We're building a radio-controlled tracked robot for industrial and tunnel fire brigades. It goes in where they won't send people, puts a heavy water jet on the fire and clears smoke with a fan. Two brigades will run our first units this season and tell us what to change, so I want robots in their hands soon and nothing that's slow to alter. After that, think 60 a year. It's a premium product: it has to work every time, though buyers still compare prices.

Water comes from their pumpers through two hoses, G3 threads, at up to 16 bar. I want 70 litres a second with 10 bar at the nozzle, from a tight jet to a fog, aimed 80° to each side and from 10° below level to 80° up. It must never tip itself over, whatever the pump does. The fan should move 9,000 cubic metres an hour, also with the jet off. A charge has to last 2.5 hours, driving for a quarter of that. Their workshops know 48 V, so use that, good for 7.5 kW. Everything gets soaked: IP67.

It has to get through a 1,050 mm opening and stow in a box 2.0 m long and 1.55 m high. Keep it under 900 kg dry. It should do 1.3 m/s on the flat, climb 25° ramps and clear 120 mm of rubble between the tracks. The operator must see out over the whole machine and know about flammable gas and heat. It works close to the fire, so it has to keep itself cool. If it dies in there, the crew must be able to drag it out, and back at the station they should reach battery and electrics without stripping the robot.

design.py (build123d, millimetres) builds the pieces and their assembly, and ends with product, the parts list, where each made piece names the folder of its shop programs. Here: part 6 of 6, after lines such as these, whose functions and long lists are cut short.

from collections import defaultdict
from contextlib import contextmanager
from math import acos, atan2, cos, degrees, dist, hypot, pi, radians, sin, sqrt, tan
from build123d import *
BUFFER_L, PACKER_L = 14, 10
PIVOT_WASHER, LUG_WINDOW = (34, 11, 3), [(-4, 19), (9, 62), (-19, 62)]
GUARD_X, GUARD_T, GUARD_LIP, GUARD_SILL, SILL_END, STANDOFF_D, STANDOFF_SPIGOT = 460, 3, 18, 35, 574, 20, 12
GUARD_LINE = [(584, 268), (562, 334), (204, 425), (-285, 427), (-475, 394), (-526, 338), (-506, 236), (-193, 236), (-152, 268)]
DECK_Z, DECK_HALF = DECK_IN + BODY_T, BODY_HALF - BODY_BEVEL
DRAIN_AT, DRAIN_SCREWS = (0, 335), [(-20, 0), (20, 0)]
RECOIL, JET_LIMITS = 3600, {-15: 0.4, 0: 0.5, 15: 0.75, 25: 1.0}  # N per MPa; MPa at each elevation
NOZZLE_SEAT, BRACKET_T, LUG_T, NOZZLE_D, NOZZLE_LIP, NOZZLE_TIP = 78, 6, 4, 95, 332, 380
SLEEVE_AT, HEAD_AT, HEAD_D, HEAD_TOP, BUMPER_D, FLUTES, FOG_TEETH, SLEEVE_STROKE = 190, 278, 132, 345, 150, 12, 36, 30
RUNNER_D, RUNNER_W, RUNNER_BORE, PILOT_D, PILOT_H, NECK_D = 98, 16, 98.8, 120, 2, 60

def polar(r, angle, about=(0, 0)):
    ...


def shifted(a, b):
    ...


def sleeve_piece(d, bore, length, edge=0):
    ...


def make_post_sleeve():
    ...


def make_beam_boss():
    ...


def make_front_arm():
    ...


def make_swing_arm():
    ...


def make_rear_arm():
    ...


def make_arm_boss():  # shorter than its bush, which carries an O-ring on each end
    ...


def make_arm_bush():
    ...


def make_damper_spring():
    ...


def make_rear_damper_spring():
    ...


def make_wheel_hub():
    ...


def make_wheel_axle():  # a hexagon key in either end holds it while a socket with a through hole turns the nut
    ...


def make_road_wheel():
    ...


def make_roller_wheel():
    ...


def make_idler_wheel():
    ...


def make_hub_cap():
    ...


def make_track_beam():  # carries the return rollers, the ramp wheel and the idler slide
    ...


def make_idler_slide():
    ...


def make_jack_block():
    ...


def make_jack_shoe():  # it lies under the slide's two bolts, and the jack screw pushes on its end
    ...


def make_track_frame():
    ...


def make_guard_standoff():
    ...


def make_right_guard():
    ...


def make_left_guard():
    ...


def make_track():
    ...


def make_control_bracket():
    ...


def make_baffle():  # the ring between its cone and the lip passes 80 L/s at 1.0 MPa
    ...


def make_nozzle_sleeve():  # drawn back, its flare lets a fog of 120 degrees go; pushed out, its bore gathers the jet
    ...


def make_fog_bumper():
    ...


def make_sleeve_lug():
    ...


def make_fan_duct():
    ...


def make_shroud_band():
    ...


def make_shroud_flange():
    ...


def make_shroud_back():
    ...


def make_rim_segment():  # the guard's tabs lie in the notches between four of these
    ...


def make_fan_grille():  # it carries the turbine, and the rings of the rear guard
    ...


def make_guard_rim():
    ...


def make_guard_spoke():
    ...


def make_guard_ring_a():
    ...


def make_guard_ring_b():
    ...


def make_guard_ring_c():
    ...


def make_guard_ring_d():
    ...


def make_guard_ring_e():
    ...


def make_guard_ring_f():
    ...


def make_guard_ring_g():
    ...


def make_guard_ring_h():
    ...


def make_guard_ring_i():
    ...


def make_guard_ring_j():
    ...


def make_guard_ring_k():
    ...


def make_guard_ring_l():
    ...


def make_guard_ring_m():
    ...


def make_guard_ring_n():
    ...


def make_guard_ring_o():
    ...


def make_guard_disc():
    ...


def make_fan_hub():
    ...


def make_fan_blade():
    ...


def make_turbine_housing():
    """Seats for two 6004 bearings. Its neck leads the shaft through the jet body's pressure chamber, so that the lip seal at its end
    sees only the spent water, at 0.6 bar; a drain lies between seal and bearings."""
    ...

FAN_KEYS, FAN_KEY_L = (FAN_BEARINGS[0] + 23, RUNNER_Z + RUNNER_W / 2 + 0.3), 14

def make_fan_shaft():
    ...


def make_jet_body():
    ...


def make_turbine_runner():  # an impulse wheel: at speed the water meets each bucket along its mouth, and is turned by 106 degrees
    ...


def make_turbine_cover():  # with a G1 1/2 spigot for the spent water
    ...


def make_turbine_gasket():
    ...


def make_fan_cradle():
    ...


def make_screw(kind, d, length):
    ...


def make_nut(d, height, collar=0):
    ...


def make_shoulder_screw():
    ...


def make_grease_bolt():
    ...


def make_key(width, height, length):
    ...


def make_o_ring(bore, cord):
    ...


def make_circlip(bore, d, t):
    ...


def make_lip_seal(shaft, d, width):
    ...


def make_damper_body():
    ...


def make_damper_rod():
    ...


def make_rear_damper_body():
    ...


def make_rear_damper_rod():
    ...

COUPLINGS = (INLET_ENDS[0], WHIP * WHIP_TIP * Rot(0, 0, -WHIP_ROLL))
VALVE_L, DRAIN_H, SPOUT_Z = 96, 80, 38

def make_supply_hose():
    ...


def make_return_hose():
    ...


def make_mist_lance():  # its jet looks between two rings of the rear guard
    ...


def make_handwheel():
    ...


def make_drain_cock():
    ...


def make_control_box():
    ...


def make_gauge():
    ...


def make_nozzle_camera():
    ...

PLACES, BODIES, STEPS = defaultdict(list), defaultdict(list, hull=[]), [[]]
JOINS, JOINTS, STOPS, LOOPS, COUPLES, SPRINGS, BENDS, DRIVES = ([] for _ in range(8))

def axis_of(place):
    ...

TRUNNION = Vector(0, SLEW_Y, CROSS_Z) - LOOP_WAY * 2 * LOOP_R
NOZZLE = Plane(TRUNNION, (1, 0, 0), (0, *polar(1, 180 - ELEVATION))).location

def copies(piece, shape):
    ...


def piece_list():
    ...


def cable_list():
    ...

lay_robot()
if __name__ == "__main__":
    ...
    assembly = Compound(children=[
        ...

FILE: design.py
        *copies("Nozzle sleeve", make_nozzle_sleeve()),  # Nozzle sleeve
        *copies("Sleeve lug", make_sleeve_lug()),  # Sleeve lug
        *copies("Fog bumper", make_fog_bumper()),  # Fog bumper
        *copies("Baffle", make_baffle()),  # Baffle
        *copies("Nozzle camera", make_nozzle_camera()),  # Nozzle camera
        *copies("Gauge", make_gauge()),  # Gauge
        *copies("Drain cock", make_drain_cock()),  # Drain cock
        *copies("Handwheel", make_handwheel()),  # Handwheel
        *copies("Control bracket", make_control_bracket()),  # Control bracket
        *copies("Control box", make_control_box()),  # Control box
        *copies("Shroud flange", make_shroud_flange()),  # Shroud flange
        *copies("Fan duct", make_fan_duct()),  # Fan duct
        *copies("Shroud band", make_shroud_band()),  # Shroud band
        *copies("Shroud back", make_shroud_back()),  # Shroud back
        *copies("Fan grille", make_fan_grille()),  # Fan grille
        *copies("Fan cradle", make_fan_cradle()),  # Fan cradle
        *copies("Turbine housing", make_turbine_housing()),  # Turbine housing
        *copies("Bearing 6004 outer", sleeve_piece(42, 27.1, 12)),  # Bearing 6004 outer
        *copies("Bearing 6004 inner", sleeve_piece(27, 20, 12)),  # Bearing 6004 inner
        *copies("Fan shaft", make_fan_shaft()),  # Fan shaft
        *copies("Circlip 20", make_circlip(19, 25, 1.2)),  # Circlip 20
        *copies("Turbine seal", make_lip_seal(20, 47, 7)),  # Turbine seal
        *copies("Neck seal", make_o_ring(NECK_D - 4, 2.5)),  # Neck seal
        *copies("Turbine gasket", make_turbine_gasket()),  # Turbine gasket
        *copies("Jet body", make_jet_body()),  # Jet body
        *copies("Key 5x5x14", make_key(5, 5, FAN_KEY_L)),  # Key 5x5x14
        *copies("Turbine runner", make_turbine_runner()),  # Turbine runner
        *copies("Fan hub", make_fan_hub()),  # Fan hub
        *copies("Fan blade", make_fan_blade()),  # Fan blade
        *copies("Turbine cover", make_turbine_cover()),  # Turbine cover
        *copies("Mist lance", make_mist_lance()),  # Mist lance
        *copies("Guard rim", make_guard_rim()),  # Guard rim
        *copies("Guard spoke", make_guard_spoke()),  # Guard spoke
        *copies("Guard ring A", make_guard_ring_a()),  # Guard ring A
        *copies("Guard ring B", make_guard_ring_b()),  # Guard ring B
        *copies("Guard ring C", make_guard_ring_c()),  # Guard ring C
        *copies("Guard ring D", make_guard_ring_d()),  # Guard ring D
        *copies("Guard ring E", make_guard_ring_e()),  # Guard ring E
        *copies("Guard ring F", make_guard_ring_f()),  # Guard ring F
        *copies("Guard ring G", make_guard_ring_g()),  # Guard ring G
        *copies("Guard ring H", make_guard_ring_h()),  # Guard ring H
        *copies("Guard ring I", make_guard_ring_i()),  # Guard ring I
        *copies("Guard ring J", make_guard_ring_j()),  # Guard ring J
        *copies("Guard ring K", make_guard_ring_k()),  # Guard ring K
        *copies("Guard ring L", make_guard_ring_l()),  # Guard ring L
        *copies("Guard ring M", make_guard_ring_m()),  # Guard ring M
        *copies("Guard ring N", make_guard_ring_n()),  # Guard ring N
        *copies("Guard ring O", make_guard_ring_o()),  # Guard ring O
        *copies("Guard disc", make_guard_disc()),  # Guard disc
        *copies("Rim segment", make_rim_segment()),  # Rim segment
        *copies("Supply hose", make_supply_hose()),  # Supply hose
        *copies("Return hose", make_return_hose()),  # Return hose
        *copies("Rear arm", make_rear_arm()),  # Rear arm
        *copies("Arm boss", make_arm_boss()),  # Arm boss

        *copies("Wheel hub", make_wheel_hub()),  # Wheel hub
        *copies("Arm bush", make_arm_bush()),  # Arm bush
        *copies("Pivot seal", make_o_ring(25, 2)),  # Pivot seal
        *copies("Damper body", make_damper_body()),  # Damper body
        *copies("Damper rod", make_damper_rod()),  # Damper rod
        *copies("Damper spring", make_damper_spring()),  # Damper spring
        *copies("Damper buffer", sleeve_piece(22, 10, BUFFER_L, 1)),  # Damper buffer
        *copies("Buffer packer", sleeve_piece(24, 10, PACKER_L)),  # Buffer packer
        *copies("Rear damper body", make_rear_damper_body()),  # Rear damper body
        *copies("Rear damper rod", make_rear_damper_rod()),  # Rear damper rod
        *copies("Rear damper spring", make_rear_damper_spring()),  # Rear damper spring
        *copies("Rear damper buffer", sleeve_piece(22, 10, BUFFER_L, 1)),  # Rear damper buffer
        *copies("Pivot washer", sleeve_piece(*PIVOT_WASHER)),  # Pivot washer
        *copies("Shoulder screw", make_shoulder_screw()),  # Shoulder screw
        *copies("Bearing 6204 outer", sleeve_piece(47, 28.7, 14)),  # Bearing 6204 outer
        *copies("Bearing 6204 inner", sleeve_piece(28.6, 20, 14)),  # Bearing 6204 inner
        *copies("Wheel axle", make_wheel_axle()),  # Wheel axle
        *copies("Road wheel", make_road_wheel()),  # Road wheel
        *copies("Hub cap", make_hub_cap()),  # Hub cap
        *copies("Swing arm", make_swing_arm()),  # Swing arm
        *copies("Front arm", make_front_arm()),  # Front arm
        *copies("Track beam", make_track_beam()),  # Track beam
        *copies("Beam boss", make_beam_boss()),  # Beam boss
        *copies("Jack block", make_jack_block()),  # Jack block
        *copies("Jack shoe", make_jack_shoe()),  # Jack shoe
        *copies("Idler slide", make_idler_slide()),  # Idler slide
        *copies("Idler wheel", make_idler_wheel()),  # Idler wheel
        *copies("Roller wheel", make_roller_wheel()),  # Roller wheel
        *copies("Post sleeve", make_post_sleeve()),  # Post sleeve
        *copies("Track frame", make_track_frame()),  # Track frame
        *copies("Grease bolt", make_grease_bolt()),  # Grease bolt
        *copies("Track", make_track()),  # Track
        *copies("Guard standoff", make_guard_standoff()),  # Guard standoff
        *copies("Right guard", make_right_guard()),  # Right guard
        *copies("Left guard", make_left_guard()),  # Left guard
        *copies("Bolt M8x12", make_screw("Bolt", 8, 12)),  # Bolt M8x12
        *copies("Bolt M8x20", make_screw("Bolt", 8, 20)),  # Bolt M8x20
        *copies("Bolt M10x25", make_screw("Bolt", 10, 25)),  # Bolt M10x25
        *copies("Bolt M10x45", make_screw("Bolt", 10, 45)),  # Bolt M10x45
        *copies("Bolt M12x30", make_screw("Bolt", 12, 30)),  # Bolt M12x30
        *copies("Bolt M12x50", make_screw("Bolt", 12, 50)),  # Bolt M12x50
        *copies("Bolt M12x55", make_screw("Bolt", 12, 55)),  # Bolt M12x55
        *copies("Bolt M16x40", make_screw("Bolt", 16, 40)),  # Bolt M16x40
        *copies("Button screw M4x8", make_screw("Button screw", 4, 8)),  # Button screw M4x8
        *copies("Button screw M4x10", make_screw("Button screw", 4, 10)),  # Button screw M4x10
        *copies("Button screw M5x10", make_screw("Button screw", 5, 10)),  # Button screw M5x10
        *copies("Button screw M5x30", make_screw("Button screw", 5, 30)),  # Button screw M5x30
        *copies("Button screw M6x10", make_screw("Button screw", 6, 10)),  # Button screw M6x10
        *copies("Button screw M6x12", make_screw("Button screw", 6, 12)),  # Button screw M6x12
        *copies("Cap screw M3x6", make_screw("Cap screw", 3, 6)),  # Cap screw M3x6
        *copies("Cap screw M5x10", make_screw("Cap screw", 5, 10)),  # Cap screw M5x10
        *copies("Cap screw M5x12", make_screw("Cap screw", 5, 12)),  # Cap screw M5x12
        *copies("Cap screw M5x16", make_screw("Cap screw", 5, 16)),  # Cap screw M5x16
        *copies("Cap screw M5x80", make_screw("Cap screw", 5, 80)),  # Cap screw M5x80
        *copies("Cap screw M6x12", make_screw("Cap screw", 6, 12)),  # Cap screw M6x12
        *copies("Cap screw M6x16", make_screw("Cap screw", 6, 16)),  # Cap screw M6x16
        *copies("Cap screw M6x20", make_screw("Cap screw", 6, 20)),  # Cap screw M6x20
        *copies("Cap screw M6x80", make_screw("Cap screw", 6, 80)),  # Cap screw M6x80
        *copies("Cap screw M8x12", make_screw("Cap screw", 8, 12)),  # Cap screw M8x12
        *copies("Cap screw M8x16", make_screw("Cap screw", 8, 16)),  # Cap screw M8x16
        *copies("Cap screw M8x25", make_screw("Cap screw", 8, 25)),  # Cap screw M8x25
        *copies("Cap screw M10x16", make_screw("Cap screw", 10, 16)),  # Cap screw M10x16
        *copies("Cap screw M10x20", make_screw("Cap screw", 10, 20)),  # Cap screw M10x20
        *copies("Cap screw M10x35", make_screw("Cap screw", 10, 35)),  # Cap screw M10x35
        *copies("Cap screw M10x40", make_screw("Cap screw", 10, 40)),  # Cap screw M10x40
        *copies("Lock nut M10", make_nut(10, 6)),  # Lock nut M10
        *copies("Lock nut M16", make_nut(16, 6)),  # Lock nut M16
        *copies("Lock nut M22", make_nut(22, 6)),  # Lock nut M22
        *copies("Lock nut M25", make_nut(25, 6)),  # Lock nut M25
        *copies("Lock nut M30", make_nut(30, 6)),  # Lock nut M30
        *copies("Lock nut M50", make_nut(50, 6)),  # Lock nut M50
        *copies("Lock nut M63", make_nut(63, 6)),  # Lock nut M63
        *copies("Nyloc nut M8", make_nut(8, 6.8, 2.4)),  # Nyloc nut M8
        *copies("Nyloc nut M10", make_nut(10, 8.4, 3)),  # Nyloc nut M10
        *copies("Nyloc nut M12", make_nut(12, 10.8, 3.6)),  # Nyloc nut M12
        *copies("Nyloc nut M16", make_nut(16, 14.8, 4.8)),  # Nyloc nut M16
        *copies("Sunk screw M4x8", make_screw("Sunk screw", 4, 8)),  # Sunk screw M4x8
        *copies("Sunk screw M4x30", make_screw("Sunk screw", 4, 30)),  # Sunk screw M4x30
        *copies("Sunk screw M5x16", make_screw("Sunk screw", 5, 16)),  # Sunk screw M5x16
        *copies("Sunk screw M8x20", make_screw("Sunk screw", 8, 20)),  # Sunk screw M8x20
        *copies("Washer M12", sleeve_piece(24, 13, 2.5)),  # Washer M12
    ])
    product = {
        "name": "Tracked firefighting and smoke-exhaust robot",
        "yearly": 60,
        "pieces": piece_list(),
        "bodies": BODIES,
        "joins": JOINS,
        "joints": JOINTS,
        "stops": STOPS,
        "loops": LOOPS,
        "couples": COUPLES,
        "springs": SPRINGS,
        "bends": BENDS,
        "drives": DRIVES,
        "tools": [{"on": "Baffle-1", "at": (NOZZLE * Pos(0, 0, NOZZLE_TIP)).position, "payload_kg": 2}],  # the water in the nozzle
        "cables": cable_list(),
        "order": STEPS[0],
        "show": [
            {"move": {"right sprocket": 360, "left sprocket": 360}, "seconds": 1.5, "steady": True},
            {"move": {"lift": 230, "pan": 40, "elevation": -55, "jet valve": 90}, "seconds": 1.5},
            {"move": {"slew": -45, "sleeve": SLEEVE_STROKE, "pan": -40, "fan": 1080, "jet valve": 0}, "seconds": 1.5},
            {"move": {"slew": 45, "elevation": -35, "pan": 40, "fan": 2520}, "seconds": 2},
        ],
        "spec": {
            "grams": 750000, "size": [2 * GUARD_X, 1750, None], "volts": 48, "watts": 7500, "run_hours": 2.5, "ip": 67,
            "mates": [["Inlet stub-1", "G3"], ["Inlet stub-2", "G3"]],
            "flows": [
                {"of": "water", "bar": 10, "in": (COUPLINGS[1] * Pos(0, 0, 46)).position, "out": (NOZZLE * Pos(46, 0, HEAD_TOP - 4)).position,
                 "open": {"jet valve": 0}, "shut": {"jet valve": 90}},
                {"of": "water", "bar": 10, "in": (COUPLINGS[0] * Pos(0, 0, 46)).position, "out": (*shifted(DRAIN_AT, (0, 65)), DECK_Z + SPOUT_Z)},
            ],
            "loads": [
                {"on": "Nozzle adaptor-1", "newtons": RECOIL, "way": -axis_of(NOZZLE)},
                *[{"on": "Monitor elbow-2", "newtons": RECOIL * pressure, "way": (0, *polar(1, -elevation)), "at": TRUNNION}
                  for elevation, pressure in JET_LIMITS.items()],
                {"in": "Main pipe-1", "bar": 16}, {"in": "Return bend-1", "bar": 16},
                {"on": "Left guard-1", "newtons": 200, "way": (-1, 0, 0), "at": (GUARD_X, *GUARD_LINE[1])},  # a knee
            ],
        },
    }
